**Kick-off: six-wheeled sidewalk delivery robot**

Local shops want to send small orders a few streets away without a van or a rider. We will build a six-wheeled robot that drives on the pavement at walking pace, finds its own way, and opens for the customer, who unlocks it by phone.

**The job**
- Carries 10 kg and at least 25 litres, through an opening of at least 280 × 240 mm.
- Drives at 6 km/h, for 6 hours on a charge, at 75 W on average. Our depots have 36 V chargers and service packs.
- No more than 800 mm long, 650 mm wide and 700 mm high. Two people lift it into a van, so at most 45 kg empty.
- Turns round on a footway 1.1 m wide.
- Climbs 15 % ramps, and kerbs of 60 mm on wet paving.

**Safety and security**
- Stops within 1 m of the stop button being pressed, and holds on a 25 % slope with the power cut.
- The cargo closure presses a trapped finger with no more than 100 N. Locked, it resists a pull of 150 N at its edge.
- With a flat battery, staff can still open it with a key, and one person can roll the robot away.

**Surroundings and service**
- Rain, road spray and kerb knocks, from −15 °C to 50 °C on a sunlit shell.
- A fitter changes a failed wheel drive within half an hour.

We plan 50 robots a year. It is a middle-priced product: the fleet must pay for itself, but breakdowns on the street cost more than good parts.

We have an assembly shop with ordinary machine tools and printers. Suppliers nearby do castings, rubber, sheet metal, mouldings of all kinds, machining, extrusions, springs, circuit boards and coating.

---

**What the pavement asks**

I budget 35 kg for the empty robot, so 45 kg loaded, or 441 N. On a 15 % ramp gravity pulls with 441 × 0.148 = 65 N. On six wheels of 200 mm that is 1.1 N m each.

The footway of 1.1 m settles the steering. With a wheelbase of 510 mm and front wheels steered to 45°, the middle of the rear axle still runs on a radius of 510 mm. The outer rear wheel, 279 mm further out, then needs a circle 1.58 m across. So I drive the two sides at different speeds, and the robot turns on the spot within 0.90 m, with no steering joints. The price is scrub. If the weight lies over the middle axle, front and rear pairs carry half of it at 255 mm from the turning centre. At a friction of 0.7 that is 0.7 × 220 × 0.255 = 39 N m. Six wheels pushing 260 mm from the centreline need 25 N each, or 2.5 N m. Kerbs ask for short peaks well above that, so I want 4 N m continuous and 10 N m peak.

**Six wheels that stay on the ground**

Three axles on one rigid frame would leave wheels hanging at every lip. I fix the front pair and hang the middle and rear wheels on a free-swinging bogie each side, with ±25° of travel between rubber stops. Powered bogies could lift a wheel onto higher kerbs, but they add two drives for kerbs that this brief doesn't ask for. The pivot lies 85 mm behind the middle axle and 170 mm ahead of the rear one. That leaves a quarter of the weight on the rear pair. With the pivot halfway it would be a third, and the rear wheels are the ones that stall at a kerb.

Motors in the chassis would need belts or shafts through the swinging pivots. I use gearless hub motors instead, a bought kit with a 105 mm outer rotor. At 6 km/h the wheel turns at 159 rpm, which such a motor does directly. A spring-applied brake of 2.6 N m sits inside each stator and closes when its supply is cut. Together the brakes give 6 × 2.6 / 0.1 = 156 N at the ground, against 107 N on a 25 % slope.

The axle stands still, 15 mm thick in 42CrMo4, with an 8 mm way for the motor's lead. With half the robot on one wheel and a shock factor of three, 660 N acts about 45 mm outside the arm. That is 30 N m on a section of about 270 mm³, where the clamp's flats begin, or about 110 MPa. Even tripled by the notches there, that is under half of the 750 MPa at which this steel yields, if bought quenched and tempered. The hub turns on two 6002 bearings. All six wheels are one unit, turned round for the other side; the front ones only get a collar on the axle as well.

Each bogie's shaft runs in two 6004 bearings, 72 mm apart. The tyres stand 96 mm outside the outer one. A static 165 N per bogie puts 165 × 168 / 72 = 385 N on it, or 1.2 kN with the same shock factor, against a static rating of 5 kN. The shaft is hollow, so both motor leads pass through the joint and only twist. They run along a covered channel in the arm, where each has an inline plug. The two front mounts are spigoted into one cross tube, so that little of their bending reaches the frame's thin walls.

Arms are milled from 6061, and hubs, housings and mounts are turned. At 50 robots a year castings would save little machining and add patterns. The frame is a channel of 3 mm 5052, 300 mm wide and 100 mm high, laser-cut and bent. Bulkheads and pivot beams have 0.5 mm of play a side in it, to take up the scatter of the bends. Two acetal skids below, 51 mm above the road, take the kerb's edge. The tail is swept up at 25°.

**A plastic body under a lid with an aluminium spine**

A side door would put a long upright seal in the rain and make people stoop, so the cargo opens upwards. The tub holds about 30 litres, with a clear opening of 320 × 266 mm.

The body is 526 × 412 mm and bulges between a tucked-in foot and a rounded shoulder. It wouldn't come off a one-piece forming tool, and an injection mould can't pay at this volume. Rotational moulding in HDPE suits it: a cheap split mould, a 3.5 mm wall, and openings routed afterwards. Chassis cover, belly pan and lid shells are open on one side and drafted, so they are vacuum formed.

HDPE moves. The latch lies 389 mm behind the hinge tower's screws. Over 40 K either way, with 0.15 mm per metre and kelvin between HDPE and aluminium, that makes 2.3 mm. Latch slot, pocket and claw therefore allow 2.5 mm each way. The moulded height scatters too, so the tower hangs from the body's top and its foot has slotted holes.

The lid's weight gives about 3.4 N m at the hinge. Two torsion springs give 4.5 N m with it shut and 1.3 N m with it open, so they outweigh it slightly all the way. A 12 V actuator moves it through a friction clutch set to 3.5 N m. A rigid crank would be simpler, but then a hand on the lid fights a self-locking screw. Closing, the clutch's 3.5 less the springs' surplus of about 1 leaves 2.5 N m, or 78 N on a finger 32 mm behind the hinge.

A servo turns the latch claw. Its hook is concentric with its pivot, so a pull on the lid doesn't turn the servo. A key lock in the tail pushes the same claw. The lid's skin is screwed on from inside, so a locked lid can't be stripped.

**Power, leads and building it**

A bought pack of 36 V and 14 Ah holds 504 Wh. The stop button has two contacts: one drops the drive rail, the other the rails for brakes and lid. So the brakes close even while turning wheels feed current back. A push position on the key switch lifts the brakes, from the pack or from a service pack on the charge socket. A lidar on the lid, six cameras and eight ultrasonic rangers watch all round.

On its board alone, the 12 V converter would run near 120 °C at its full 5 A, by estimate, and could burn a fitter who opens the hatch. So it sits over an aluminium block, bonded to the frame's floor. Plated holes take its heat through the board, and a soft pad, squeezed to 2 mm, passes it on to the block. At an efficiency of 90 %, 60 W at the outlet leave 6.7 W of heat. With 3 W per metre and kelvin over 900 mm², the pad adds 5 K. How hot the converter gets has to be measured at 5 A in the closed chassis at 50 °C.

Beams, bulkheads and cross tube go into the frame first, then pivots, electronics, battery and bogies. Cover, pan and skids close the chassis. The body comes with its sensors fitted, then the hinge tower, the deck over the hatch, the tub and the lid. To change a bogie wheel, the fitter takes off the channel's cover, opens the plug and undoes four clamp screws. For a front wheel, whose clamp lies inside the chassis, the skids and the pan come off first.

**Against the memo**

- Payload, volume, opening: met, 10 kg in the sums above, about 30 litres against 25, 320 × 266 mm against 280 × 240.
- Size: met, 710 × 572 × 600 mm with the lid shut, against 800 × 650 × 700; the hub caps stand 7 mm outside the tyres.
- Mass: met by estimate, 35 kg against 45; to be weighed.
- Turning: met, 0.90 m against 1.1.
- Speed: not shown yet. The motor's maker has to confirm 159 rpm under load at the pack's lowest voltage.
- Ramp of 15 %: met, 1.1 N m against 4.
- Six hours: met at 75 W with a new pack in mild weather, 504 / 75 = 6.7 h. The job takes 89 % of the pack, and lithium-ion cells give less at −15 °C or when aged. A larger pack has to be worked out; in frost to be tested.
- Depot chargers and service packs: 36 V, as the pack; whether their plugs fit the charge socket has to be asked of the depots.
- Kerb of 60 mm, wet: to be tested. I expect 70 mm wet and 100 mm dry.
- Holding on 25 %: met, 156 N against 107.
- Stopping in 1 m: braking takes 0.40 m on the level and 0.69 m down a 15 % ramp; on the ramp, where the robot gains speed meanwhile, the brakes must close within 0.1 s. This delay and the grip on wet paving are to be tested.
- Finger force: missed close to the hinge, the rest to be tested. It is 78 N at 32 mm behind the hinge's axis, measured level, but passes 100 N closer than 25 mm. A guard must keep fingers at least 32 mm behind that axis; its room between lid and body has to be worked out.
- Pull of 150 N, rain, road spray, kerb knocks, temperature, rolling away by one person, wheel change in half an hour: to be tested.
- Key opening: the key turns the claw by 40°, and it lets go at 26°, or at 31° in hard frost; the effort of turning the dead servo is to be tested.
- Finding its way, unlocking by phone: to be tested once the software is written.
- Cost: not costed; parts and labour at 50 a year have to be added up.

I accept one weak spot: full kerbs above 100 mm mean a detour by the ramp. One more needs a cure.

Someone leaning on the lid's rear edge with 200 to 300 N lifts the front wheels, until the bogies reach their stops. A lock, which adds weight and cost, must hold both bogies whenever the robot stands, even without power, and let go in the push position. Its room beside the stop levers and its strength have to be worked out, and the strength tested by leaning on the robot, empty and loaded.

This lock, the finger guard and the larger pack are not in the model that follows yet. All three hold up its release, and so does measuring the converter's heat.

design.py (build123d, millimetres) builds the pieces and their assembly, and ends with product, the parts list, where each made piece names the folder of its shop programs. Its other words: bodies: what moves as one, the first standing still; joins: how the copies of a body hold; joints: a tree, each at 0 in the pose drawn; after: joints that move first; holds_by: the pair that keeps a setting, or hand, or load; stops: copies that meet at the end of a range; loops: pins that close a linkage; rolls: how it runs on the floor; springs: their two ends; cables: drawn only; order: each copy with the way it comes from, and how far; show: about six seconds of the product at work; along: threaded on before the wire is fixed; carries: the load of its use; yearly: how many are made in a year; spec: the ratings, loads, sizes and flows of such a product; drives: what moves each axis; tools: tool points with their payload. Part 1 of 5:

FILE: design.py
"""Six-wheeled sidewalk delivery robot. X points forward, Y left, Z up; the origin is on the floor under the middle axle."""

import functools
import math

from build123d import *


# Running gear
WHEEL_D = 200
AXLE_Z = WHEEL_D / 2
AXLE_PITCH = 255
TRACK = 520
PIVOT_X = -AXLE_PITCH / 3  # nearer the middle axle, which eases the rear wheels up a kerb: 70 mm on wet paving, 100 mm on dry
BOGIE_SWING = 25

# Tyre; a wheel's Z points outward from the middle of the tread
TYRE_W, TYRE_SHOULDER, TYRE_BORE = 38, 4, 115  # the free bore, stretched 4% on the drum
TREAD_COUNT, TREAD_DEPTH, TREAD_GROOVE = 60, 1.5, 1.5
CHEVRON = (8, 5)  # along the tread, to each side
SIPE = ((-3, 8), (0, 11), (0, 16))  # along the tread, from its middle
NOTCH_W = 4
CELL_COUNT = 30
CELL_ROWS = ((85, 12), (71, 10))  # radius, diameter

# Hub motor
AXLE_D, AXLE_BORE, AXLE_END, AXLE_FLATS = 15, 8, -72, 13
AXLE_FLAT_L = 26
AXLE_WINDOW = (6.5, -50.5)  # width, centre of its round end; open to the axle's end, so that the potted lead lies straight while bearing and seal pass over its plug
AXLE_WINDOW_FLOOR = 0.5  # from the axis; the cable way is drilled from the outer end, so the window runs on as a groove in solid steel, which bears the clamp
AXLE_COLLAR_D, AXLE_SEAT_D, AXLE_BORE_END, DRILL_POINT, LEAD_HOLE = 20, 18, -56, 140, 4
KEY_W, KEY_L, KEY_DEPTH, KEY_Z = 4, 10, 2.5, 2.5
WHEEL_BEARING = (15, 32, 9, 20.4)  # 6002: bore, outside, width, inner ring
INNER_BEARING_Z, OUTER_BEARING_Z = -19, 15
BEARING_PRESS, END_PLAY, CARRIER_PRESS = 0.01, 0.2, 0.05  # the bearings' seats are M7
POTTING_Z, POTTING_L, SLEEVE = -38, 20, (3.6, 3.96, 6)
HUB_SEAL = (15, 21, 3)
HUB_SEAL_Z = -22.5
DISC_D, DISC_Z, BOSS_D, BOSS_Z, BOSS_FLARE = 124, -21, 23, -26, 4.5
DRUM_D, DRUM_BORE, DRUM_FLOOR, DRUM_CAVITY_D, BEARING_BOSS_D = 120, 105, -18, 102, 39
MAGNET_Z, MAGNET_L, MAGNET_BORE, MAGNET_T, MAGNET_COUNT = -12, 25, 93, 2.8, 20
STATOR_D, STATOR_BORE, STATOR_Z, STATOR_L, STATOR_SLOTS, WINDING_H = 92, 64, -7, 20, 18, 4
CARRIER_FLANGE_D, CARRIER_Z, CARRIER_RECESS_D, CARRIER_WEB = 68, -11.5, 48, (-6, -3)
CARRIER_HEEL_D, CARRIER_HEEL_Z = 21, -4  # the face that bears on the axle's collar
CARRIER_CUP_D, CARRIER_HUB_D, CARRIER_HUB_Z, CARRIER_NOTCH, CARRIER_NOTCH_DEPTH = 58, 27, 9, 8, 4
BRAKE_D, BRAKE_BORE, BRAKE_H, BRAKE_PCD = 56, 35, 14, 41
BRAKE_FLANGE_D, BRAKE_FLANGE_Z, BRAKE_FLANGE_PCD = 50, 11.5, 42
BRAKE_LEAD = (0, -20.5)
HUB_COVER_T, HUB_CAP_Z, HUB_CAP_D, HUB_COVER_PCD, HUB_COVER_SCREWS = 2.5, 26, 54, 113, 6
SPIGOT_Z, HUB_RECESS = 13.5, (50, 96)
O_RING = (102, 2)  # a ring of 100 x 2, stretched 2% in its groove
O_GROOVE, O_LEAD_IN = (14.4, 2.8), (1.8, 0.65)  # from, width; length, rise
ENCODER_RING = (66, 80, 3)
HALL_BOARD_R, HALL_BOARD_SPAN = (21, 46), 140
HALL_SCREWS = [(29 * math.cos(math.radians(a)), 29 * math.sin(math.radians(a))) for a in (-55, 55)]
SHELL_THREAD, HALL_THREAD, BOARD_T = 10, 5.5, 1.6

# Bogie arm
ARM_Y, ARM_W, ARM_L, ARM_H, ARM_CROWN, ARM_END_R = 201.5, 27, 285, 29, 19, 6
ARM_AXLES = (-PIVOT_X, -AXLE_PITCH - PIVOT_X)  # middle and rear axle, from the pivot
ARM_POCKET = (20, 58, 13, 7)  # for a motor's plug: from and to, measured from its axle, width, roof
ARM_CHANNEL = (1, 3, 9, 4)  # from the axle, to the pivot, width, roof
ARM_COVER_ENDS, ARM_COVER_T = (18, 25), 1.5  # from the axle, to the pivot
ARM_COVER_SCREW, ARM_COVER_THREAD = (6, 10), 8  # from the cover's end, from its middle
MOTOR_PLUG, MOTOR_PLUG_AT = (12, 32), 39  # diameter, length; its middle along the lead from the axle's window
CLAMP_SCREW, CLAMP_GAP, CLAMP_PITCH = 4, 0.5, 16  # the screws of axle and pivot clamps are tightened crosswise to 2.4 N m
CLAMP_THREAD, CLAMP_PLAY, SEAT_PLAY, PIVOT_MOUTH = 12.5, 0.5, 0.02, 15
AXLE_CLAMP = (32, 22, 25, 8)  # length, screw pitch, width, thickness
PIVOT_CLAMP = (46, 34, ARM_W, 10)
PIVOT_DOWEL, DOWEL_RISE, DOWEL_HOLE = (4, 12), 3, (4.1, 3.5)  # stands in the clamp and keeps the arm on its shaft

# Bogie pivot, along Y from the frame's wall
PIVOT_D, PIVOT_FLATS, PIVOT_BORE, PIVOT_JOURNAL = 25, 23, 13, 20
PIVOT_BEARING = (20, 42, 12, 27)  # 6004
PIVOT_BEARING_Z = (-64, 8)
PIVOT_END, PIVOT_THREAD_TO, PIVOT_KEY_FLATS = -87, -73, 17
MOTOR_CABLE, BUNG_D, BUNG_Z, BUNG_L, BUNG_PITCH = 5.5, 14, -84, 10, 5.8
PIVOT_WINDOW = (6.5, 43.5, 53)
PIVOT_SEAL = (25, 42, 7)
HOUSING_D, HOUSING_Z, HOUSING_FLANGE, HOUSING_PCD, HOUSING_LIP_D = 52, (PIVOT_BEARING_Z[0], 30), (74, 8), 64, 37
CIRCLIP = (44.5, 1.75, 1.85)  # DIN 472 42: groove, thickness, groove width
SPACER_D, SPACER_BORE, LEVER_SPACER_L = 26, PIVOT_JOURNAL + 0.1, 3
SPACER_L = PIVOT_BEARING_Z[1] - PIVOT_BEARING_Z[0] - PIVOT_BEARING[2]
LEVER_T, LEVER_HUB, LEVER_REACH, LEVER_TIP = 8, 17, 28, 6
STOP_PAD, STOP_PAD_X = (20, 20, 10), 22
BEAM_X, BEAM_T, BEAM_H, BEAM_TAB, BEAM_WINDOW, BEAM_HOLE = 40, 3, 63, 26, (116, 34, 12), 6  # a cross member on each side of the pivots

# Front mount and collar
MOUNT_D, MOUNT_FLANGE, MOUNT_PCD, MOUNT_SPIGOT = 36, HOUSING_FLANGE, HOUSING_PCD, (29.95, 43)
MOUNT_BORE, MOUNT_PLUG_BORE, MOUNT_PLUG_Z = 10, 12.5, -10
MOUNT_PLUG_AT, LEAD_RAMP = 45, 8  # the plug's middle, from the clamp's; the run in which the front lead steps into and out of the axle's groove
CROSS_TUBE, CROSS_SEAT, CROSS_WINDOW, CROSS_WINDOW_Y = (36, 28), (30, 42), (32, 10), 52  # outside, bore; the spigots' seats; the cables' windows
COLLAR_D, COLLAR_BORE, COLLAR_L, COLLAR_EDGE = 20, AXLE_D + 0.05, 13, 0.4

# Frame
FRAME_X, FRAME_W, FRAME_Z, FRAME_H, FRAME_T, FRAME_LIP = (-222, 262), 300, 62, 100, 3, 30
FRAME_EAR, FRAME_PLAY = (62, 60, 6), 0.5  # the play on each side of what slides in takes up the scatter of the bends
FLOOR_Z, FRAME_TOP = FRAME_Z + FRAME_T, FRAME_Z + FRAME_H
BULKHEAD_X, BULKHEAD_T, BULKHEAD_FLANGE, BULKHEAD_HOLE_X = (-245, 146), 2, 24, 13  # the tail's one hangs over the pan's ramp, on ears of the frame's walls
BULKHEAD_TOP_W, BULKHEAD_FOOT_W, BULKHEAD_SIDE_Z = 236, 272, (10, 86)
RIVET_Z, GROMMET_AT, GROMMET_HOLE = (86, 136), (110, 113), 25
SKID_Y, BODY_SCREW_Y = 128, 133
BODY_SCREW_X, DECK_SCREW_X = 140, (-130, -22, 86)
SKID_X, SKID, SKID_RAMP, SKID_SCREW_X, SKID_SINK = (FRAME_X[0], 255), (20, 8), 30, (-199, -15, 226), 1.9
CLINCH_HOLE, CLINCH_HOLE_M4, STANDOFF_HOLE, STANDOFF_L = 6.4, 5.4, 4.2, 10

# What the frame carries
BATTERY, BATTERY_X, STRAP_W, STRAP_T, STRAP_STUD_Y = (145, 200, 78), 35, 40, 2, 112
BATTERY_LEAD_Z, CHARGE_LEAD_Y = 108, -18
DRIVER_BOARD, DRIVER_HOLES, DRIVER_Y, DRIVER_Z = (80, 58), (72, 50), (33, 93), (115, 113)  # upright on the bulkheads, at the tail and in front
POWER_BOARD, POWER_HOLES, POWER_X = (80, 170), ((72, 162), (72, 66)), -170
CONVERTER_AT, HEAT_BLOCK = (0, 57), (30, 30, 5)  # the 12 V converter's place on the power board; the block under it leads its heat into the frame's floor
HEAT_PAD_T = STANDOFF_L - FRAME_T - HEAT_BLOCK[2]  # as squeezed between block and board
CONTACTOR, CONTACTOR_AT, CONTACTOR_STUDS = (30, 42, 45), (-170, -104), 56

# The plate on the body's left wall, and what it carries, forward and up from its middle
EQUIPMENT_PLATE, EQUIPMENT_Z, EQUIPMENT_POSTS, PLATE_T = (190, 190, 15), 288, (120, 160), 2
COMPUTER, COMPUTER_AT, COMPUTER_STUDS = (78, 84, 30), (50, 38), (56, 98)
MODEM, MODEM_AT, MODEM_STUDS = (36, 90, 26), (-72, 36), 104
BODY_BOARD, BODY_BOARD_HOLES, BODY_BOARD_AT = (140, 68), (132, 60), (0, -59)

# Sockets, in each board's own coordinates
DRIVER_PLUGS = {"supply": (-32, 0), "motor": (32, 0)}
POWER_PLUGS = {"battery": (31, 0), "contactor": (-4.5, 2), "coil": (-24, -11), "body": (32, 62), "stop": (34, -64), "release": (35, -20), "drivers": [(-31, side * y) for side in (1, -1) for y in (22, 66, 44)]}
BODY_PLUGS = {"supply": (-62, -12), "lock": (-64, 14), "rear rangers": (-51, 29), "tail lamp": (-38, 29), "computer": (-18, 26), "speaker": (36, 29), "nose lamp": (52, 29),
              "lid": (65, 17), "front rangers": (65, 3), "actuator": (64, -14), "hinge": (23, 29)}
RING_PLUGS, RING_PLUG_R = {"harness": 70, "cargo sensor": 150}, 48  # degrees
HALL_PADS_R = 22.7

# Plans: from the nose round the left side to the tail, as (length, 0) or (radius, degrees to the left)
CHASSIS_NOSE, CHASSIS_TAIL = 286, -298
SHOULDER_W, WAIST_W, WAIST_X = 439, 372, 140
LOBE_BEND, LOBE_HOLLOW, LOBE_R, FRONT_CORNER, REAR_CORNER, WAIST_R = 24, 130, 100, 35, 33, 60
BODY_X = 9
BODY_L, BODY_W, BODY_CORNER = 526, 412, ((120, 40), (150, 38), (420, 12))
LID_L, LID_W, LID_CORNER = 453, 337, ((200, 9), (86, 59), (150, 22))

# Heights
COVER_T, COVER_R, COVER_DRAFT, SEAM_Z, SEAM_GAP = 3, 22, 3, 120, 2
PAN_T, PAN_R, PAN_RAMP_X, PAN_RAMP, PAN_RAMP_R = 2.8, 12, -225, BOGIE_SWING, 6  # the tail is swept up, and still clears the road when the bogies lie on their stops
WEEP_D, WEEP_PATTERN = 6, (420, 324)
SEAM_SEAL_INSET, SEAM_SEAL_T = (0.2, 4.2), 3
COVER_TOP = FRAME_TOP + COVER_T
FRONT_SLOT, REAR_SLOT = 27, 44
FRONT_SLOT_SEAL, REAR_SLOT_SEAL = (COLLAR_D - 0.5, 30, 4), (28, 48, 6)  # bore, free width, thickness
COVER_OPENING = (-196, 140, 232, 40)  # from, to, width, corner
BODY_T, BODY_TOP, BODY_SHOULDER, BODY_BARREL, BODY_FOOT = 3.5, 530, 36, 2200, 25
BODY_SPACER, BODY_SEAL_INSET, BODY_SEAL_T = 2, (48, 54), 3
BODY_Z = COVER_TOP + BODY_SPACER
BODY_FLOOR = BODY_Z + BODY_T
MOUTH_X, MOUTH, HATCH, HATCH_X = -2, (350, 296, 60), (264, 216, 20), -22
UPSTAND_H, UPSTAND_LAND = 4, 12  # the floor rises to the hatch's rim, out of the water that runs to the drains
ARM_NOTCH = (214, 66, 40, 6)  # front end, middle, width, corner
ENTRY_X, ENTRY_HOLE, ENTRY_FLANGE = -186, 20, 26  # the one way for cables between body and chassis
ENTRY_LEADS = {"body": (0, 5, 6), "stop": (0, -2, 4.5), "switch": (5, -4.5, 3.5), "charge": (-5, -4.5, 3.5), "release": (6, 1, 3.5), "feed": (-6, 1, 3.5)}  # x, y, diameter
DRAIN_D, DRAIN_INSET, DRAIN_RUN = 8, 42.5, 90
# The moulded floor is 0.8 thicker or thinner than drawn at the worst: the rubber sleeves that clamp it are squeezed 10 to 24%, the deck's gasket 21 to 41%.
LIMITER_D, LIMITER_L, LIMITER_SEAL_T, SLEEVE_WASHER = 8, 18, 11.5, (5.3, 15, 2)
DECK, DECK_T, DECK_GASKET, MAT, MAT_T = (300, 286, 30), 2, (10, 8), (288, 244, 20), 4
DECK_Z = FRAME_TOP + LIMITER_L
TUB_T, TUB_GAP, TUB_DRAFT, TUB_EDGE, TUB_RIM, TUB_LIP = 3, 3, 1, 10, 7, 12
TUB_RIB_X, TUB_RIB_R, TUB_RIB_H = 55, 14, 5
TUB_Z, TUB_TOP = DECK_Z + DECK_T + MAT_T, BODY_TOP - 4  # clear of the lid even if the two mouldings' heights differ by TOWER_FLOAT
TUB_SEAL_INSET, TUB_SEAL_H = (-4.2, 0.5), 28  # a collar, slid along the tub until it stands just proud of the body's top
TUB_SEAL_Z = BODY_TOP + 1 - TUB_SEAL_H
LID_Z, LID_TOP, LID_T, LID_CROWN, LID_EDGE, LID_DRAFT = 532.5, 565, 2.6, (150, 20), 20, 12
LINER_Z, LINER_T, LINER_EDGE, LINER_GAP = 535.5, 2.4, 5.5, 1.2
GASKET_INSET, GASKET_T = (10, 18), 8
SKIN_BOSS_D, SKIN_BOSS_X, SKIN_BOSS_Y = 16, (-102, 120), 93
SPINE_X, SPINE_W, SPINE_T, SPINE_RIB, SPINE_RIB_X = (-201, 208), 130, 3, 18, -160
SPINE_Z = LINER_Z + LINER_T
SPINE_WINDOWS, SPINE_WINDOW = (-110, 2), (56, 60, 14)
GUARD_T, RIB_GUARD_X = 1, (40, 170)
GRIP_W, GRIP_INSET, GRIP_DEPTH, GRIP_WALL = 64, 10, 21, 1.5  # finger slot in the lid's tail

# Lidar and light ring
LIDAR_X, LIDAR_D, LIDAR_BASE_D, LIDAR_TOP, LIDAR_STEP, LIDAR_EDGE = 141, 65, 70, 600, 575, 4
LIDAR_SCREWS = (36, 36)
RING_D, RING_BORE, RING_Z, RING_H, RING_EDGE = 80, LIDAR_BASE_D + 0.4, 555, 12, 0.8
RING_FLANGE, RING_FLANGE_TOP, SKIN_HOLE = (88, 2), 6.6, RING_D + 0.4
RING_GROOVE = (73.1, 7.3, 2.7)  # diameter, from, width, for an O-ring 70 x 2
RING_BOARD_D, RING_BOARD_PCD = (72, 108), 98

# Lid hinge and drive
HINGE_X, HINGE_Z, HINGE_D, HINGE_L, LID_OPEN = 238, 494, 16, 124, 75
GOOSE_R, GOOSE_T, GOOSE_Y, GOOSE_HUB, GOOSE_LEG, GOOSE_SCREW_X = (46, 58), 10, 54.3, 14, 220, (181, 201)
CRANK_R, CRANK_ANGLE, CRANK_T, CRANK_EYE, CRANK_PIN = 39, 225, 6, 7, 6
CLUTCH_D, CLUTCH_SLEEVE, CLUTCH_HUB, CLUTCH_FLANGE, CLUTCH_PLATE, CLUTCH_NUT = 45, 35, (28, 9), 5, 6, (42, 7)
LID_STOP, LID_STOP_Y, LID_STOP_SLOT = (64, 14, 8), 21.5, (11, 40)  # reach, width, thickness; one on each side of the clutch; its slot in the tower's web
# Two torsion springs give 4.5 N m with the lid shut and 1.3 N m with it open, and so outweigh it by 0.8 to 1.4 N m. Shut, their wire bears about half of its tensile strength.
SPRING_WIRE, SPRING_D, SPRING_PITCH, SPRING_TURNS, SPRING_LEG, SPRING_PRELOAD = 3.1, 45, 3.45, 4, 38, 105  # whole turns; degrees wound up with the lid shut
SPRING_Y, SPRING_PIN, SPRING_PIN_R, SPRING_POST_X = 27.4, (6, 16), 36, 208  # its inner leg bears on a pin in the lid stop, the outer on a post in the tower's cheek
ARBOR_D, ARBOR_L, ARBOR_BORE, ARBOR_RECESS = 38, 19.9, HINGE_D + 0.5, (18.6, 9.3)  # the recess goes over the bush
ANGLE_SENSOR, ANGLE_EARS, ANGLE_EAR_D, ANGLE_EAR_T, ANGLE_TURN = (28, 12), 38, 9, 2, 70  # at the shaft's right end: diameter and height; its holes' pitch and their angle
ANGLE_POST_L, ANGLE_MAGNET = 18, (6, 3)
CRANK_PIN_L, CRANK_PIN_GROOVE = 22, (5, 0.75)
TOWER_X, TOWER_W, TOWER_T, TOWER_CAP, TOWER_CHEEK_X, TOWER_NOSE, TOWER_LIFT = 176, 96, 2, 34, 228, 17, 12
TOWER_FOOT, TOWER_FOOT_Y, TOWER_FOOT_Z, TOWER_FLOAT = (28, 50), 30, 205, 6  # the slots take up the scatter of the moulded body's height
TOWER_CAP_X, TOWER_WINDOW = 198, (340, 200, 50)
ANCHOR_X, ANCHOR_Z, ANCHOR_D, ANCHOR_EDGE, ANCHOR_SPACER = 214, 307.5, 10, 0.5, (10.2, 14, 37.5)
ACTUATOR_EYE_W, ACTUATOR_TUBE, ACTUATOR_ROD, ACTUATOR_MOTOR, ACTUATOR_SHUT, ACTUATOR_STROKE = 16, 22, 16, (26, 26), 157, 50  # the shut lid leaves 2 mm of stroke in hand

# Latch
LOCK_X, LOCK_Z, LATCH_OPEN = -191, 487, 60
STRIKER_D, STRIKER_W, STRIKER_BEND, STRIKER_Z, STRIKER_TOP, STRIKER_THREAD = 5, 34, 8, 511, 549, 20
LOCK_DRIFT = 2.5  # each way along X: from -20 to 60 C the polyethylene top moves 2.3 against the lid's aluminium spine
STRIKER_SLOT, STRIKER_POCKET, STRIKER_LEAD_IN, LOCK_SCREW_Y = (STRIKER_D + 2 * LOCK_DRIFT + 4, 44), (STRIKER_D + 2 * LOCK_DRIFT + 3, 42), 1, (33, 82)
CLAW_T, CLAW_HUB, CLAW_R, CLAW_PIN = 8, 11, (27, 34), 6
CLAW_TAIL, KEY_LOCK_AT, KEY_CAM_ANGLE, KEY_TURN = (48, 8), (18, 481), 30, 90  # the key lock's cam presses the claw's tail down; its Y and Z, its cam from upright
LOCK_PLATE, LOCK_RIVET_Y = (26, 72, 4), 28  # holds the key lock's barrel by its flats
HORN_D, HORN_T, HORN_HUB, HORN_H, HORN_PCD = 20, 2.5, 8, 5, 14  # disc horn on a standard servo's spline of 25 teeth
SERVO_EARS, SERVO_EAR_Y = [(x, z) for x in (-5, 5) for z in (14.65, -34.85)], 18.9
LID_SENSOR, LID_SENSOR_Y, LID_SENSOR_GAP, LID_SENSOR_HOLE = (8, 30), -57, 2, 10  # diameter, length; it looks up, square to the drift
TARGET, TARGET_T = (14, 20, 2), 1.5

# Sensors and fittings in the body's wall
PANEL, PANEL_Z, PANEL_T = (220, 70, 30), 355, 11
LENS, LENS_Z, LENS_T, LAMP_BOARD, LAMP_PEG_Y = (124, 20), 338, 3, (114, 14), 50
LAMP_FLOOR, PANEL_SCREW_Y = 3, 88
CAMERA_D, CAMERA_Y, CAMERA_Z, SIDE_CAMERA_Z = 16, 40, 370, 400
RANGER_D, RANGER_Z = 20, 430
BUTTON_D, BUTTON_FLAT, BUTTON_Z, BUTTON_Y, BUTTON_WINDOW = 16, 7.3, 280, 38, 30
SWITCH_PLATE, SWITCH_POSTS, SWITCH_GASKET_T = (152, 50, 10), (130, 26), 3.5
WALL_POST, WALL_BUSH = (7.1, 10), (9.5, 13, 2.75)  # diameter, length; hole, flange and its free height
CARGO_SENSOR_X, AERIAL_X, LID_CABLE, LID_CABLE_HOLE = -45, 50, (192, 77), 13

CLEARANCE, PITCH = {3: 3.4, 4: 4.5, 5: 5.5}, {3: 0.5, 4: 0.7, 5: 0.8}
LIMITER_HOLE = LIMITER_D + 0.5
RIVET_HOLE = 4.1
PILOT_PAST = 3  # pitches that a tap drill runs on past a blind thread
LOW = (Align.CENTER, Align.CENTER, Align.MIN)
HIGH = (Align.CENTER, Align.CENTER, Align.MAX)


def sin(degrees):
    return math.sin(math.radians(degrees))


def cos(degrees):
    return math.cos(math.radians(degrees))


def polar(radius, degrees):
    return (radius * cos(degrees), radius * sin(degrees))


def ring_of(pcd, count, start=0):
    return [polar(pcd / 2, start + 360 * k / count) for k in range(count)]


def tapped(size, depth):
    """A blind tapped hole along Z, to subtract."""
    with BuildPart() as hole:
        Cylinder(size / 2, depth, align=LOW)
        Cylinder((size - PITCH[size]) / 2, depth + PILOT_PAST * PITCH[size], align=LOW)
    return hole.part


def corners(length, width, x=0, y=0):
    return [(x + i * length / 2, y + k * width / 2) for i in (1, -1) for k in (1, -1)]


# ---------------------------------------------------------------- Outlines of the shells

def trace(start, heading, moves, inset=0):
    """Tangent straights and arcs, drawn inset to the left of their line."""
    at, edges = Vector(start) + Vector(polar(inset, heading + 90)), []
    for size, turn in moves:
        way = Vector(polar(1, heading))
        if turn:
            radius = size - math.copysign(1, turn) * inset
            centre = at + Vector(polar(radius, heading + math.copysign(90, turn)))
            middle, end = (centre + (at - centre).rotate(Axis.Z, turn * share) for share in (0.5, 1))
            edges.append(Edge.make_three_point_arc(at, middle, end))
        else:
            edges.append(Edge.make_line(at, end := at + way * size))
        at, heading = end, heading + turn
    return edges


def plan(form, inset=0):
    """The whole plan of a (nose, moves) half."""
    half = trace((form[0], 0), 90, form[1], inset)
    with BuildSketch() as sketch:
        make_face(half + [edge.mirror(Plane.XZ) for edge in half])
    return sketch.sketch


def oval(length, width, corner):
    """Half the plan of a rounded oblong with that corner."""
    reach = trace((0, 0), 90, corner)[-1] @ 1
    end = (width / 2 - reach.Y, 0)
    return length / 2, [end, *corner, (length + 2 * reach.X, 0), *corner[::-1], end]


def chassis_form():
    lobe = LOBE_HOLLOW + LOBE_R
    out, across = lobe * (1 - cos(LOBE_BEND)), lobe * sin(LOBE_BEND)
    step = math.degrees(math.acos(1 - (SHOULDER_W - WAIST_W) / 4 / WAIST_R))
    return CHASSIS_NOSE, [
        (SHOULDER_W / 2 - FRONT_CORNER - across, 0), (LOBE_HOLLOW, -LOBE_BEND), (LOBE_R, LOBE_BEND), (FRONT_CORNER, 90),
        (CHASSIS_NOSE + out - FRONT_CORNER - WAIST_X, 0), (WAIST_R, step), (WAIST_R, -step),
        (WAIST_X - 2 * WAIST_R * sin(step) - CHASSIS_TAIL + out - REAR_CORNER, 0),
        (REAR_CORNER, 90), (LOBE_R, LOBE_BEND), (LOBE_HOLLOW, -LOBE_BEND), (WAIST_W / 2 - REAR_CORNER - across, 0)]


def shaped(form, profile, wall=0, past=0):
    """The solid whose side is the profile, led round the plan. profile: (inset, z) at its foot, heading, moves.
    With wall: the room inside. past: how far it runs on below an open foot."""
    (inset, z), heading, moves = profile
    foot = Vector(form[0] - inset, z) - Vector(polar(past, heading))
    side = trace(foot, heading, [(moves[0][0] + past, 0), *moves[1:]] if past else moves, wall)
    low, high = side[0] @ 0, side[-1] @ 1
    core = form[0] - min(low.X, high.X) + 2
    outline, middle = plan(form), plan(form, core)
    with BuildPart() as solid:
        with BuildSketch(Plane.XZ):
            with BuildLine():
                add(side)
                Polyline(high, (form[0] - core, high.Y), (form[0] - core, low.Y), low)
            make_face()
        half = trace((form[0], 0), 90, form[1])
        sweep(path=Wire(half + [edge.mirror(Plane.XZ) for edge in half[::-1]]))
        extrude(middle.moved(Location((0, 0, low.Y))), amount=high.Y - low.Y, dir=(0, 0, 1))
    return solid.part


def cap_profile(inset, height, draft, *edges):
    """A drafted wall and the (radius, degrees) arcs that turn it into a flat top."""
    rise = (trace((0, 0), 90 + draft, edges)[-1] @ 1).Y
    return (inset, 0), 90 + draft, [((height - rise) / cos(draft), 0), *edges]


CHASSIS_FORM = chassis_form()
BODY_FORM = oval(BODY_L, BODY_W, BODY_CORNER)
LID_FORM = oval(LID_L, LID_W, LID_CORNER)
TUB_FORM = oval(MOUTH[0] - 2 * TUB_GAP, MOUTH[1] - 2 * TUB_GAP, ((MOUTH[2] - TUB_GAP, 90),))

BODY_H, TUB_H, PAN_H = BODY_TOP - BODY_Z, TUB_TOP - TUB_Z, SEAM_Z - SEAM_GAP - FRAME_Z + PAN_T
BODY_TUCK = math.degrees(math.asin((BODY_H - BODY_SHOULDER - BODY_FOOT) / (BODY_BARREL - BODY_FOOT)))
BODY_PROFILE = ((BODY_BARREL * (1 - cos(BODY_TUCK)) + BODY_FOOT * cos(BODY_TUCK), 0), 0, [(BODY_FOOT, 90 - BODY_TUCK), (BODY_BARREL, BODY_TUCK), (BODY_SHOULDER, 90)])
TUB_SIDE = (TUB_H - TUB_EDGE * (1 - sin(TUB_DRAFT)) - TUB_RIM * (1 + sin(TUB_DRAFT))) / cos(TUB_DRAFT)
TUB_PROFILE = ((TUB_SIDE * sin(TUB_DRAFT) + TUB_EDGE, 0), 0, [(TUB_EDGE, 90 - TUB_DRAFT), (TUB_SIDE, 0), (TUB_RIM, 90 + TUB_DRAFT)])
COVER_PROFILE = cap_profile(0, COVER_TOP - SEAM_Z, COVER_DRAFT, (COVER_R, 90 - COVER_DRAFT))
PAN_PROFILE = cap_profile(0, PAN_H, 3, (PAN_R, 87))
LID_PROFILE = cap_profile(0, LID_TOP - LID_Z, LID_DRAFT, (LID_EDGE, 90 - LID_DRAFT - LID_CROWN[1]), LID_CROWN)
LINER_PROFILE = cap_profile((LID_T + LINER_GAP) / cos(LID_DRAFT), SPINE_Z - LID_Z, LID_DRAFT, (LINER_EDGE, 90 - LID_DRAFT))


def cap(form, profile, wall):
    """A formed shell, open below."""
    outside, inside = shaped(form, profile), shaped(form, profile, wall, past=2)
    with BuildPart() as shell:
        add(outside)
        add(inside, mode=Mode.SUBTRACT)
    return shell.part


def station(run):
    """The point of the body's plan that lies run along it from the nose (to the right if negative), and its outward way."""
    run = math.remainder(run, 2 * TAIL)
    left = abs(run)
    for edge in trace((BODY_FORM[0], 0), 90, BODY_FORM[1]):
        if left <= edge.length + 1e-6:
            at, way = edge @ (left / edge.length), edge % (left / edge.length)
            side = math.copysign(1, run)
            return Vector(at.X, side * at.Y), Vector(way.Y, -side * way.X)
        left -= edge.length


TAIL = sum(edge.length for edge in trace((BODY_FORM[0], 0), 90, BODY_FORM[1]))


def on_wall(run, z, out=0):
    """A plane on the body's outer wall, in the body's coordinates: Z points outward, X upward."""
    at, way = station(run)
    tuck = math.degrees(math.asin((BODY_TOP - BODY_SHOULDER - z) / BODY_BARREL))
    normal = way * cos(tuck) - Vector(0, 0, sin(tuck))
    origin = at - way * BODY_BARREL * (1 - cos(tuck)) + Vector(0, 0, z - BODY_Z)
    return Plane(origin + normal * out, way * sin(tuck) + Vector(0, 0, cos(tuck)), normal)


def plate_seat(run, z, posts):
    """The middle of the wall's thickness, on the chord between a plate's upper and lower posts."""
    return on_wall(run, z, -BODY_T / 2 - posts[1] ** 2 / 8 / BODY_BARREL).location


RANGER_RUNS = (0, 145, TAIL / 2, TAIL - 145, TAIL, 145 - TAIL, -TAIL / 2, -145)
END_CAMERA_RUNS = (CAMERA_Y, -CAMERA_Y, TAIL - CAMERA_Y, CAMERA_Y - TAIL)
SIDE_CAMERA_RUNS = (TAIL / 2, -TAIL / 2)
SPEAKER_RUN, KEY_LOCK_RUN, EQUIPMENT_RUN = 0, TAIL - KEY_LOCK_AT[0], TAIL / 2
PANEL_SCREW_RUNS = (PANEL_SCREW_Y, -PANEL_SCREW_Y, TAIL - PANEL_SCREW_Y, PANEL_SCREW_Y - TAIL)
LAMP_LEAD_HOLE, TAPPING_PILOT = 8, 2.3
# Each plate's X lies level, its Y points up, and its Z from the wall to the plate.
EQUIPMENT_SEAT = plate_seat(EQUIPMENT_RUN, EQUIPMENT_Z, EQUIPMENT_POSTS) * Rot(180, 0, 0) * Rot(0, 0, -90)
SWITCH_SEAT = plate_seat(TAIL, BUTTON_Z, SWITCH_POSTS) * Rot(0, 0, -90)
BUTTONS = {"stop": (0, 0), "switch": (-BUTTON_Y, 0), "charge": (BUTTON_Y, 0)}
WALL_POSTS = [seat * Pos(at) for seat, posts in ((EQUIPMENT_SEAT, EQUIPMENT_POSTS), (SWITCH_SEAT, SWITCH_POSTS)) for at in corners(*posts)]
PLATE_GAP = (WALL_POST[1] - PLATE_T) / 2  # from the middle of the wall
WALL_HOLES = [
    *[(on_wall(run, RANGER_Z), RANGER_D) for run in RANGER_RUNS],
    *[(on_wall(run, CAMERA_Z), CAMERA_D + 0.2) for run in END_CAMERA_RUNS],
    *[(on_wall(run, SIDE_CAMERA_Z), CAMERA_D + 0.2) for run in SIDE_CAMERA_RUNS],
    *[(on_wall(run, z), BUTTON_D + 0.2) for run, z in ((SPEAKER_RUN, BUTTON_Z), (KEY_LOCK_RUN, KEY_LOCK_AT[1]))],
    *[(on_wall(KEY_LOCK_RUN + y, KEY_LOCK_AT[1]), RIVET_HOLE) for y in (LOCK_RIVET_Y, -LOCK_RIVET_Y)],
    *[(on_wall(TAIL + x, BUTTON_Z), BUTTON_WINDOW) for x, _ in BUTTONS.values()],
    *[(Plane(at * Rot(turn, 0, 0)).offset(BODY_T / 2), WALL_BUSH[0]) for at, turn in zip(WALL_POSTS, [180] * 4 + [0] * 4)],
    *[(on_wall(run, LENS_Z), LAMP_LEAD_HOLE) for run in (0, TAIL)],
    *[(on_wall(run, PANEL_Z), CLEARANCE[3]) for run in PANEL_SCREW_RUNS]]

BODY_SCREWS = [(BODY_SCREW_X, side * BODY_SCREW_Y) for side in (1, -1)]
DECK_SCREWS = [(x, side * BODY_SCREW_Y) for x in DECK_SCREW_X for side in (1, -1)]
FOOT_SCREWS = [(BULKHEAD_X[1] + BULKHEAD_HOLE_X, side * TOWER_FOOT_Y) for side in (1, -1)]
FLOOR_SCREWS = BODY_SCREWS + FOOT_SCREWS + DECK_SCREWS
CAP_SCREWS = [(TOWER_CAP_X, side * TOWER_FOOT_Y) for side in (1, -1)]
LOCK_SCREWS = [(LOCK_X, side * y) for y in LOCK_SCREW_Y for side in (1, -1)]
BULKHEAD_SKID_SCREWS = [(BULKHEAD_X[1] + BULKHEAD_HOLE_X, side * SKID_Y) for side in (1, -1)]
FRAME_SKID_SCREWS = [(x, side * SKID_Y) for x in SKID_SCREW_X for side in (1, -1)]
SKID_SCREWS = FRAME_SKID_SCREWS + BULKHEAD_SKID_SCREWS
DRAINS = [tuple(at - way * DRAIN_INSET)[:2] for side in (1, -1) for at, way in (station(side * run) for run in (DRAIN_RUN, TAIL / 2, TAIL - DRAIN_RUN))]  # outside the body's seal
GOOSE_SCREWS = [(x, side * GOOSE_Y) for side in (1, -1) for x in GOOSE_SCREW_X]
STRIKER_LEGS = [(LOCK_X, side * STRIKER_W / 2) for side in (1, -1)]
SKIN_SCREWS = [(x, side * SKIN_BOSS_Y) for x in SKIN_BOSS_X for side in (1, -1)]
SPINE_HOLES = [(GOOSE_SCREWS, CLEARANCE[4]), (STRIKER_LEGS, CLEARANCE[5]), (corners(*LIDAR_SCREWS, LIDAR_X), CLEARANCE[3]), ([(CARGO_SENSOR_X, 0)], BUTTON_D + 0.2)]
LID_HOLES = [*SPINE_HOLES, (SKIN_SCREWS, CLEARANCE[4]), ([LID_CABLE], LID_CABLE_HOLE)]


def about_body(points):
    return [(x - BODY_X, y) for x, y in points]


# ---------------------------------------------------------------- Shells

def mouth():
    """The body's top opening, with a notch for each hinge arm."""
    front, y, width, corner = ARM_NOTCH
    with BuildSketch() as sketch:
        with Locations((MOUTH_X - BODY_X, 0)):
            RectangleRounded(*MOUTH)
        with Locations((front - BODY_X, y), (front - BODY_X, -y)):
            RectangleRounded(80, width, corner, align=(Align.MAX, Align.CENTER))
    return sketch.sketch


def round_hatch(out):
    """Length, width and corner of the outline that lies so far outside the hatch."""
    return HATCH[0] + 2 * out, HATCH[1] + 2 * out, HATCH[2] + out


def body_form(wall=0):
    """The body as one solid, or the room inside its wall."""
    plain = shaped(BODY_FORM, BODY_PROFILE, wall)
    foot = UPSTAND_LAND + UPSTAND_H - (BODY_T - wall) * math.tan(math.radians(45 / 2))
    with BuildPart() as form:
        add(plain)
        with BuildSketch(Plane.XY.offset(wall)):  # upstand
            with Locations((HATCH_X - BODY_X, 0)):
                RectangleRounded(*round_hatch(foot))
        extrude(amount=UPSTAND_H, taper=45, mode=Mode.SUBTRACT)
    return form.part


def make_body_shell():
    outside, inside, opening = body_form(), body_form(BODY_T), mouth()
    with BuildPart() as body:
        add(outside)
        add(inside, mode=Mode.SUBTRACT)
        with BuildSketch(Plane.XY.offset(BODY_H)):  # under the lid
            add(opening)
            with Locations((LOCK_X - BODY_X, 0)):
                SlotOverall(STRIKER_SLOT[1], STRIKER_SLOT[0], rotation=90)
            with Locations(about_body(CAP_SCREWS + LOCK_SCREWS)):
                Circle(LIMITER_HOLE / 2)
            with Locations((LOCK_X - BODY_X, LID_SENSOR_Y)):
                Circle(LID_SENSOR_HOLE / 2)
        extrude(amount=-2 * BODY_T, mode=Mode.SUBTRACT)
        with BuildSketch():  # hatch over battery, fuse and power board; cable entry, drains and screw holes
            with Locations((HATCH_X - BODY_X, 0)):
                RectangleRounded(*HATCH)
            with Locations((ENTRY_X - BODY_X, 0)):
                Circle(ENTRY_HOLE / 2)
            with Locations(DRAINS):
                Circle(DRAIN_D / 2)
            with Locations(about_body(FLOOR_SCREWS)):
                Circle(LIMITER_HOLE / 2)
        extrude(amount=2 * BODY_T + UPSTAND_H, mode=Mode.SUBTRACT)
        add([Solid.make_cylinder(diameter / 2, 4 * BODY_T, seat.offset(-2.5 * BODY_T)) for seat, diameter in WALL_HOLES], mode=Mode.SUBTRACT)
    return body.part


def tub_form(wall=0):
    """The tub as one solid, or the room inside its wall."""
    plain = shaped(TUB_FORM, TUB_PROFILE, wall)
    with BuildPart() as form:
        add(plain)
        with Locations([(x, 0, TUB_RIB_H - TUB_RIB_R) for x in (TUB_RIB_X, -TUB_RIB_X)]):  # ribs, which keep the floor flat
            Cylinder(TUB_RIB_R + wall, MOUTH[1], rotation=(90, 0, 0), mode=Mode.SUBTRACT)
    return form.part


def make_cargo_tub():
    outside, inside, opening = tub_form(), tub_form(TUB_T), plan(TUB_FORM, TUB_LIP)
    with BuildPart() as tub:
        add(outside)
        add(inside, mode=Mode.SUBTRACT)
        with BuildSketch(Plane.XY.offset(TUB_H)):
            add(opening)
        extrude(amount=-2 * TUB_T, mode=Mode.SUBTRACT)
    return tub.part


def make_chassis_cover():
    shell = cap(CHASSIS_FORM, COVER_PROFILE, COVER_T)
    with BuildPart() as cover:
        add(shell)
        with BuildSketch(Plane.XY.offset(COVER_TOP - SEAM_Z)):  # under the body
            rear, front, width, corner = COVER_OPENING
            with Locations(((rear + front) / 2, 0)):
                RectangleRounded(front - rear, width, corner)
            with Locations(FLOOR_SCREWS):
                Circle(LIMITER_HOLE / 2)
        extrude(amount=-2 * COVER_T, mode=Mode.SUBTRACT)
    return cover.part


PAN_SLOTS = [(x, side * width / 2, slot) for side in (1, -1) for x, width, slot in ((AXLE_PITCH, SHOULDER_W, FRONT_SLOT), (PIVOT_X, WAIST_W, REAR_SLOT))]
SLOT_DEPTH = SEAM_Z - SEAM_GAP - AXLE_Z


def slot_seal(bore, width, thickness):
    """Fills a slot of the pan up to the seam, at its free width. Its Y points down."""
    with BuildPart() as seal:
        with BuildSketch():
            Circle(width / 2)
            Rectangle(width, width, align=(Align.CENTER, Align.MAX), mode=Mode.SUBTRACT)
            Rectangle(width, SLOT_DEPTH, align=(Align.CENTER, Align.MAX))
            Circle(bore / 2, mode=Mode.SUBTRACT)
        extrude(amount=thickness)
    return seal.part


def make_front_slot_seal():
    return slot_seal(*FRONT_SLOT_SEAL)


def make_rear_slot_seal():
    return slot_seal(*REAR_SLOT_SEAL)


def pan_form(wall=0, past=0):
    """The pan as one solid, or the room inside its wall."""
    plain = shaped(CHASSIS_FORM, PAN_PROFILE, wall, PAN_R)
    ramp = Plane((PAN_RAMP_X, 0, PAN_H), z_dir=(-sin(PAN_RAMP), 0, cos(PAN_RAMP))).offset(-wall)
    with BuildPart() as form:
        add(plain)
        split(bisect_by=ramp, keep=Keep.BOTTOM)
        fillet(form.faces().filter_by(ramp).edges(), PAN_RAMP_R - wall)
        split(bisect_by=Plane.XY.offset(-past))
    return form.part


PAN_HOLES = [(SKID_SCREWS, CLEARANCE[5]), (corners(*WEEP_PATTERN), WEEP_D)]


def make_belly_pan():  # as it lies on its tool, bottom up
    outside, inside = pan_form(), pan_form(PAN_T, past=2)
    with BuildPart() as pan:
        add(outside)
        add(inside, mode=Mode.SUBTRACT)
        for places, diameter in PAN_HOLES:
            with Locations([(x, y, PAN_H) for x, y in places]):
                Hole(diameter / 2, 2 * PAN_T)
        for x, y, width in PAN_SLOTS:  # open to the rim, so that the pan comes off past axles and pivots
            with Locations((x, y, SLOT_DEPTH)):
                Cylinder(width / 2, 6 * PAN_T, rotation=(90, 0, 0), mode=Mode.SUBTRACT)
                Box(width, 6 * PAN_T, 2 * SLOT_DEPTH, align=HIGH, mode=Mode.SUBTRACT)
    return pan.part


SKID_HOLES, SKID_CONE = [x for x, y in SKID_SCREWS if y > 0], 15


def make_skid():  # takes the kerb's edge, with its screws sunk
    (rear, front), (width, height) = SKID_X, SKID
    ramp = height / math.tan(math.radians(SKID_RAMP))
    with BuildPart() as skid:
        with BuildSketch(Plane.XZ):
            Polygon((rear, 0), (rear + ramp, -height), (front - ramp, -height), (front, 0), align=None)
        extrude(amount=width / 2, both=True)
        with Locations([Location((x, 0, -height), (180, 0, 0)) for x in SKID_HOLES]):
            CounterSinkHole(CLEARANCE[5] / 2, SKID_CONE / 2, counter_sink_angle=90)
    return skid.part


GRIP_FLOOR, GRIP_SLOT = SPINE_Z + 0.3 - LID_Z, (11.5, GRIP_W, 3.2)
GRIP_SLOT_X = GRIP_INSET - GRIP_SLOT[0] / 2 - LID_L / 2


def make_lid_skin():
    shell = cap(LID_FORM, LID_PROFILE, LID_T)
    with BuildPart() as skin:
        add(shell)
        with Locations((LIDAR_X - BODY_X, 0, LID_TOP - LID_Z)):
            Hole(SKIN_HOLE / 2, 4 * LID_T)
        with BuildSketch(Plane.XY.offset(GRIP_FLOOR)):  # finger slot
            with Locations((GRIP_SLOT_X, 0)):
                RectangleRounded(*GRIP_SLOT)
        extrude(amount=LID_TOP - LID_Z, mode=Mode.SUBTRACT)
    return skin.part

def make_lid_grip():  # the cup behind the finger slot, in the skin's coordinates
    room, tail, height = shaped(LID_FORM, LID_PROFILE, LID_T), -LID_L / 2, LID_TOP - LID_Z
    spine, step = SPINE_X[0] - BODY_X - 0.5 - tail, SPINE_T + 0.5
    from_tail = (Align.MIN, Align.CENTER, Align.MIN)
    with BuildPart() as grip:
        with Locations((tail, 0, GRIP_FLOOR)):
            Box(GRIP_DEPTH, GRIP_W + 10, height, align=from_tail)
            Box(spine - GRIP_WALL, GRIP_W, height, align=from_tail, mode=Mode.SUBTRACT)
            with Locations((0, 0, step + GRIP_WALL)):
                Box(GRIP_DEPTH - GRIP_WALL, GRIP_W, height, align=from_tail, mode=Mode.SUBTRACT)
            with Locations((spine, 0, 0)):  # steps over the spine's end
                Box(GRIP_DEPTH, 2 * GRIP_W, step, align=from_tail, mode=Mode.SUBTRACT)
        add(room, mode=Mode.INTERSECT)
    return grip.part


def make_lid_liner():
    shell = cap(LID_FORM, LINER_PROFILE, LINER_T)
    with BuildPart() as liner:
        add(shell)
        for places, diameter in LID_HOLES:
            with Locations([(x, y, SPINE_Z - LID_Z) for x, y in about_body(places)]):
                Hole(diameter / 2, 2 * LINER_T)
    return liner.part


def band(form, insets, thickness):
    """A seal that follows a plan, at its free height."""
    outside, inside = (plan(form, inset) for inset in insets)
    with BuildPart() as seal:
        with BuildSketch():
            add(outside)
            add(inside, mode=Mode.SUBTRACT)
        extrude(amount=thickness)
    return seal.part


def make_lid_gasket():  # a hollow D profile, drawn solid and square
    return band(LID_FORM, GASKET_INSET, GASKET_T)


def make_seam_seal():
    return band(CHASSIS_FORM, SEAM_SEAL_INSET, SEAM_SEAL_T)


def make_body_seal():
    return band(BODY_FORM, BODY_SEAL_INSET, BODY_SEAL_T)


def make_tub_seal():
    return band(TUB_FORM, TUB_SEAL_INSET, TUB_SEAL_H)


SKIN_BOSS_H, INSERT_HOLE = LID_TOP - LID_T - SPINE_Z, (5, 10)


def make_skin_boss():  # bonded under the skin, which then screws on from below
    with BuildPart() as boss:
        Cylinder(SKIN_BOSS_D / 2, SKIN_BOSS_H, align=LOW)
        Cylinder(INSERT_HOLE[0] / 2, INSERT_HOLE[1], align=LOW, mode=Mode.SUBTRACT)
    return boss.part


def make_light_ring():
    with BuildPart() as ring:
        Cylinder(RING_D / 2, RING_H, align=LOW)
        chamfer(ring.edges().sort_by(Axis.Z)[-1], RING_EDGE)
        with Locations((0, 0, RING_FLANGE_TOP)):
            Cylinder(RING_FLANGE[0] / 2, RING_FLANGE[1], align=HIGH)  # takes the bead of sealant
        Hole(RING_BORE / 2)
        with Locations((0, 0, RING_GROOVE[1])):
            Cylinder(RING_GROOVE[0] / 2, RING_GROOVE[2], align=LOW, mode=Mode.SUBTRACT)
    return ring.part


PANEL_SEAT = on_wall(0, PANEL_Z)


def make_end_panel():
    """Carries two cameras, and is changed as a unit with its sealed-in lamp; the same at nose and tail."""
    def local(seat):
        return PANEL_SEAT.location.inverse() * seat.location
    outside, wall = (shaped(BODY_FORM, BODY_PROFILE, -out).moved(PANEL_SEAT.location.inverse()) for out in (PANEL_T, 0))
    with BuildPart() as panel:
        with BuildSketch():
            RectangleRounded(PANEL[1], PANEL[0], PANEL[2])
        extrude(amount=30, both=True)
        add(outside, mode=Mode.INTERSECT)
        face = [f for f in panel.faces() if f.normal_at().Z > 0.7]
        chamfer([e for e in Shell(face).edges() if sum(e in f.edges() for f in face) == 1], 2.5)
        add(wall, mode=Mode.SUBTRACT)
        with Locations([local(on_wall(run, CAMERA_Z)) for run in END_CAMERA_RUNS[:2]]):
            Cylinder(CAMERA_D / 2 + 0.2, 40, mode=Mode.SUBTRACT)
        with BuildSketch(Plane(local(on_wall(0, LENS_Z, PANEL_T - LENS_T)))):
            SlotOverall(LENS[0] + 0.4, LENS[1] + 0.4, rotation=90)
        extrude(amount=PANEL_T, mode=Mode.SUBTRACT)
        with BuildSketch(Plane(local(on_wall(0, LENS_Z, LAMP_FLOOR)))):
            SlotOverall(LAMP_BOARD[0] + 2, LAMP_BOARD[1] + 2, rotation=90)
        extrude(amount=PANEL_T, mode=Mode.SUBTRACT)
        with Locations(local(on_wall(0, LENS_Z))):
            Cylinder(LAMP_LEAD_HOLE / 2, 20, mode=Mode.SUBTRACT)
            with Locations((0, LAMP_PEG_Y, LAMP_FLOOR), (0, -LAMP_PEG_Y, LAMP_FLOOR)):
                Cylinder(1.4, 2.5, align=LOW)
        with Locations([local(on_wall(run, PANEL_Z)) for run in PANEL_SCREW_RUNS[:2]]):
            Cylinder(TAPPING_PILOT / 2, 2 * 7.5, mode=Mode.SUBTRACT)
    return panel.part


def make_lamp_lens():
    with BuildPart() as lens:
        with BuildSketch():
            SlotOverall(*LENS, rotation=90)
        extrude(amount=LENS_T)
    return lens.part


def make_deck():  # closes the hatch
    with BuildPart() as deck:
        with BuildSketch():
            RectangleRounded(*DECK)
            with Locations([(x - HATCH_X, y) for x, y in DECK_SCREWS]):
                Circle(CLEARANCE[5] / 2, mode=Mode.SUBTRACT)
        extrude(amount=DECK_T)
    return deck.part


def make_deck_mat():
    with BuildPart() as mat:
        with BuildSketch():
            RectangleRounded(*MAT)
        extrude(amount=MAT_T)
    return mat.part


def make_deck_gasket():  # a hollow D profile at its free height, drawn solid and square
    width, height = DECK_GASKET
    with BuildPart() as gasket:
        with BuildSketch():
            RectangleRounded(*round_hatch((UPSTAND_LAND + width) / 2))
            RectangleRounded(*round_hatch((UPSTAND_LAND - width) / 2), mode=Mode.SUBTRACT)
        extrude(amount=-height)
    return gasket.part


def make_switch_plate():  # a panel of true thickness, with keyed holes, for stop button, main switch and charge socket
    with BuildPart() as plate:
        with BuildSketch():
            RectangleRounded(*SWITCH_PLATE)
            with Locations(corners(*SWITCH_POSTS)):
                Circle(WALL_POST[0] / 2, mode=Mode.SUBTRACT)
            with BuildSketch(mode=Mode.SUBTRACT):
                with Locations(*BUTTONS.values()):
                    Circle(BUTTON_D / 2 + 0.1)
                with Locations((0, BUTTON_FLAT + 0.1)):
                    Rectangle(*SWITCH_PLATE[:2], align=(Align.CENTER, Align.MIN), mode=Mode.SUBTRACT)
        extrude(amount=PLATE_T)
    return plate.part


def make_switch_gasket():  # at its free height
    with BuildPart() as gasket:
        with BuildSketch():
            RectangleRounded(*SWITCH_PLATE)
            for places, diameter in ((corners(*SWITCH_POSTS), WALL_BUSH[1]), (list(BUTTONS.values()), BUTTON_WINDOW)):
                with Locations(places):
                    Circle(diameter / 2, mode=Mode.SUBTRACT)
        extrude(amount=-SWITCH_GASKET_T)
    return gasket.part


EQUIPMENT_STUDS = corners(*COMPUTER_STUDS, *COMPUTER_AT) + [(MODEM_AT[0], MODEM_AT[1] + side * MODEM_STUDS / 2) for side in (1, -1)]
BODY_POSTS = corners(*BODY_BOARD_HOLES, *BODY_BOARD_AT)


def make_equipment_plate():  # under the body's shoulder, out of the rain and in reach with the tub out
    with BuildPart() as plate:
        with BuildSketch():
            RectangleRounded(*EQUIPMENT_PLATE)
            for places, diameter in ((corners(*EQUIPMENT_POSTS), WALL_POST[0]), (EQUIPMENT_STUDS, 4), (BODY_POSTS, STANDOFF_HOLE)):
                with Locations(places):
                    Circle(diameter / 2, mode=Mode.SUBTRACT)
        extrude(amount=PLATE_T)
    return plate.part


# ---------------------------------------------------------------- Wheel

def half_section(*points):
    """A sketch of (radius, z) corners, to revolve about Z."""
    with BuildSketch(Plane.XZ) as sketch:
        Polygon(*points, align=None)
    return sketch.sketch


def groove(*points):
    """The outline of a tread groove along those points, drawn TREAD_GROOVE wide round the tyre."""
    return [(u - TREAD_GROOVE / 2, z) for u, z in points] + [(u + TREAD_GROOVE / 2, z) for u, z in points[::-1]]


def make_tyre():
    floor = Plane.YZ.offset(WHEEL_D / 2 - TREAD_DEPTH)
    with BuildPart(mode=Mode.PRIVATE) as pitch:
        with BuildSketch(floor):
            Polygon(*groove((-CHEVRON[0] / 2, -CHEVRON[1]), (CHEVRON[0] / 2, 0), (-CHEVRON[0] / 2, CHEVRON[1]))[::-1], align=None)
            for side in (1, -1):
                Polygon(*groove(*[(u, side * z) for u, z in SIPE])[::-side], align=None)
                with Locations((-TREAD_GROOVE / 2, side * (SIPE[-1][1] + 2))):
                    Rectangle(NOTCH_W, 4, align=(Align.MIN, Align.CENTER))
        extrude(amount=2 * TREAD_DEPTH)
    with BuildPart() as tyre:
        Cylinder(WHEEL_D / 2, TYRE_W)
        fillet(tyre.edges().filter_by(GeomType.CIRCLE), TYRE_SHOULDER)
        Hole(TYRE_BORE / 2)
        for row, (radius, diameter) in enumerate(CELL_ROWS):
            with PolarLocations(radius, CELL_COUNT, row * 180 / CELL_COUNT):
                Hole(diameter / 2)
        with PolarLocations(0, TREAD_COUNT):
            add(pitch.part, mode=Mode.SUBTRACT)
    return tyre.part


def make_hub_shell():
    boss, rim = BOSS_D / 2, TYRE_W / 2
    with BuildPart() as shell:
        with BuildSketch(Plane.XZ):
            with BuildLine():
                RadiusArc((boss, BOSS_Z), (boss + BOSS_FLARE, BOSS_Z + BOSS_FLARE), BOSS_FLARE)
                Polyline((boss + BOSS_FLARE, BOSS_Z + BOSS_FLARE), (DISC_D / 2 - 1, DISC_Z), (DISC_D / 2, DISC_Z + 1), (DISC_D / 2, -rim), (DRUM_D / 2, -rim),
                         (DRUM_D / 2, rim - 0.5), (DRUM_D / 2 - 0.5, rim), (0, rim), (0, BOSS_Z), (boss, BOSS_Z))
            make_face()
        revolve(axis=Axis.Z)
        revolve(half_section(*SHELL_BORE, (0, BOSS_Z), (0, rim)), axis=Axis.Z, mode=Mode.SUBTRACT)  # seats of magnets, bearing and seal
        with BuildSketch(Plane.XY.offset(DRUM_FLOOR)):
            Circle(DRUM_CAVITY_D / 2)
            Circle(BEARING_BOSS_D / 2, mode=Mode.SUBTRACT)
        extrude(amount=rim, mode=Mode.SUBTRACT)
        with Locations([Location((x, y, rim), (180, 0, 0)) for x, y in ring_of(HUB_COVER_PCD, HUB_COVER_SCREWS)]):
            add(tapped(4, SHELL_THREAD), mode=Mode.SUBTRACT)
    return shell.part


INNER_BEARING_TOP, WHEEL_SEAT = INNER_BEARING_Z + WHEEL_BEARING[2], (WHEEL_BEARING[1] - BEARING_PRESS) / 2
SHELL_BORE = [(DRUM_BORE / 2 + O_LEAD_IN[1], TYRE_W / 2), (DRUM_BORE / 2, TYRE_W / 2 - O_LEAD_IN[0]), (DRUM_BORE / 2, MAGNET_Z),
              (WHEEL_SEAT + 0.5, MAGNET_Z), (WHEEL_SEAT, MAGNET_Z - 0.5), (WHEEL_SEAT, INNER_BEARING_Z), (14, INNER_BEARING_Z),
              (14, INNER_BEARING_Z - 0.5), (HUB_SEAL[1] / 2, INNER_BEARING_Z - 0.5), (HUB_SEAL[1] / 2, HUB_SEAL_Z), (AXLE_D / 2 + 0.5, HUB_SEAL_Z), (AXLE_D / 2 + 0.5, BOSS_Z)]
OUTER_BEARING_TOP = OUTER_BEARING_Z + WHEEL_BEARING[2]
COVER_FACE = TYRE_W / 2 + HUB_COVER_T
HUB_COVER_OUTSIDE = [(0, HUB_CAP_Z), (HUB_CAP_D / 2, HUB_CAP_Z), (HUB_CAP_D / 2 + 10, COVER_FACE), (DISC_D / 2 - 1, COVER_FACE), (DISC_D / 2, COVER_FACE - 1), (DISC_D / 2, TYRE_W / 2)]
HUB_COVER_SPIGOT = [(DRUM_BORE / 2 - 0.03, TYRE_W / 2), (DRUM_BORE / 2 - 0.03, SPIGOT_Z + 0.4), (DRUM_BORE / 2 - 0.43, SPIGOT_Z)]
HUB_COVER_BORE = [(WHEEL_SEAT + 0.5, OUTER_BEARING_Z), (WHEEL_SEAT, OUTER_BEARING_Z + 0.5), (WHEEL_SEAT, OUTER_BEARING_TOP), (14, OUTER_BEARING_TOP), (14, OUTER_BEARING_TOP + 0.5), (0, OUTER_BEARING_TOP + 0.5)]


def make_hub_cover():
    with BuildPart() as cover:
        revolve(half_section(*HUB_COVER_OUTSIDE, *HUB_COVER_SPIGOT, (HUB_RECESS[1] / 2, SPIGOT_Z), (HUB_RECESS[1] / 2, TYRE_W / 2), (HUB_RECESS[0] / 2, TYRE_W / 2),
                             (HUB_RECESS[0] / 2, OUTER_BEARING_Z), *HUB_COVER_BORE), axis=Axis.Z)
        with BuildSketch(Plane.XY.offset(O_GROOVE[0])):
            Circle(DRUM_BORE / 2)
            Circle(O_RING[0] / 2, mode=Mode.SUBTRACT)
        extrude(amount=O_GROOVE[1], mode=Mode.SUBTRACT)
        with Locations(ring_of(HUB_COVER_PCD, HUB_COVER_SCREWS)):
            Hole(CLEARANCE[4] / 2)
        with Locations([(x, y, HUB_CAP_Z) for x, y in ring_of(BRAKE_FLANGE_PCD, 3)]):
            CounterSinkHole(CLEARANCE[3] / 2, 3.36, counter_sink_angle=90)
    return cover.part


AXLE_TOP, AXLE_SHOULDER, AXLE_SEAT = OUTER_BEARING_TOP - END_PLAY, OUTER_BEARING_Z - END_PLAY, (AXLE_SEAT_D + CARRIER_PRESS) / 2
AXLE_PROFILE = [(AXLE_D / 2 - 0.8, AXLE_END), (AXLE_D / 2, AXLE_END + 0.8), (AXLE_D / 2, INNER_BEARING_TOP), (AXLE_COLLAR_D / 2, INNER_BEARING_TOP), (AXLE_COLLAR_D / 2, CARRIER_HEEL_Z),
                (AXLE_SEAT, CARRIER_HEEL_Z), (AXLE_SEAT, AXLE_SHOULDER - 0.5), (AXLE_SEAT - 0.5, AXLE_SHOULDER), (AXLE_D / 2, AXLE_SHOULDER),
                (AXLE_D / 2, AXLE_TOP - 0.5), (AXLE_D / 2 - 0.5, AXLE_TOP)]
LEAD_HOLE_Z = (INNER_BEARING_TOP + CARRIER_HEEL_Z) / 2
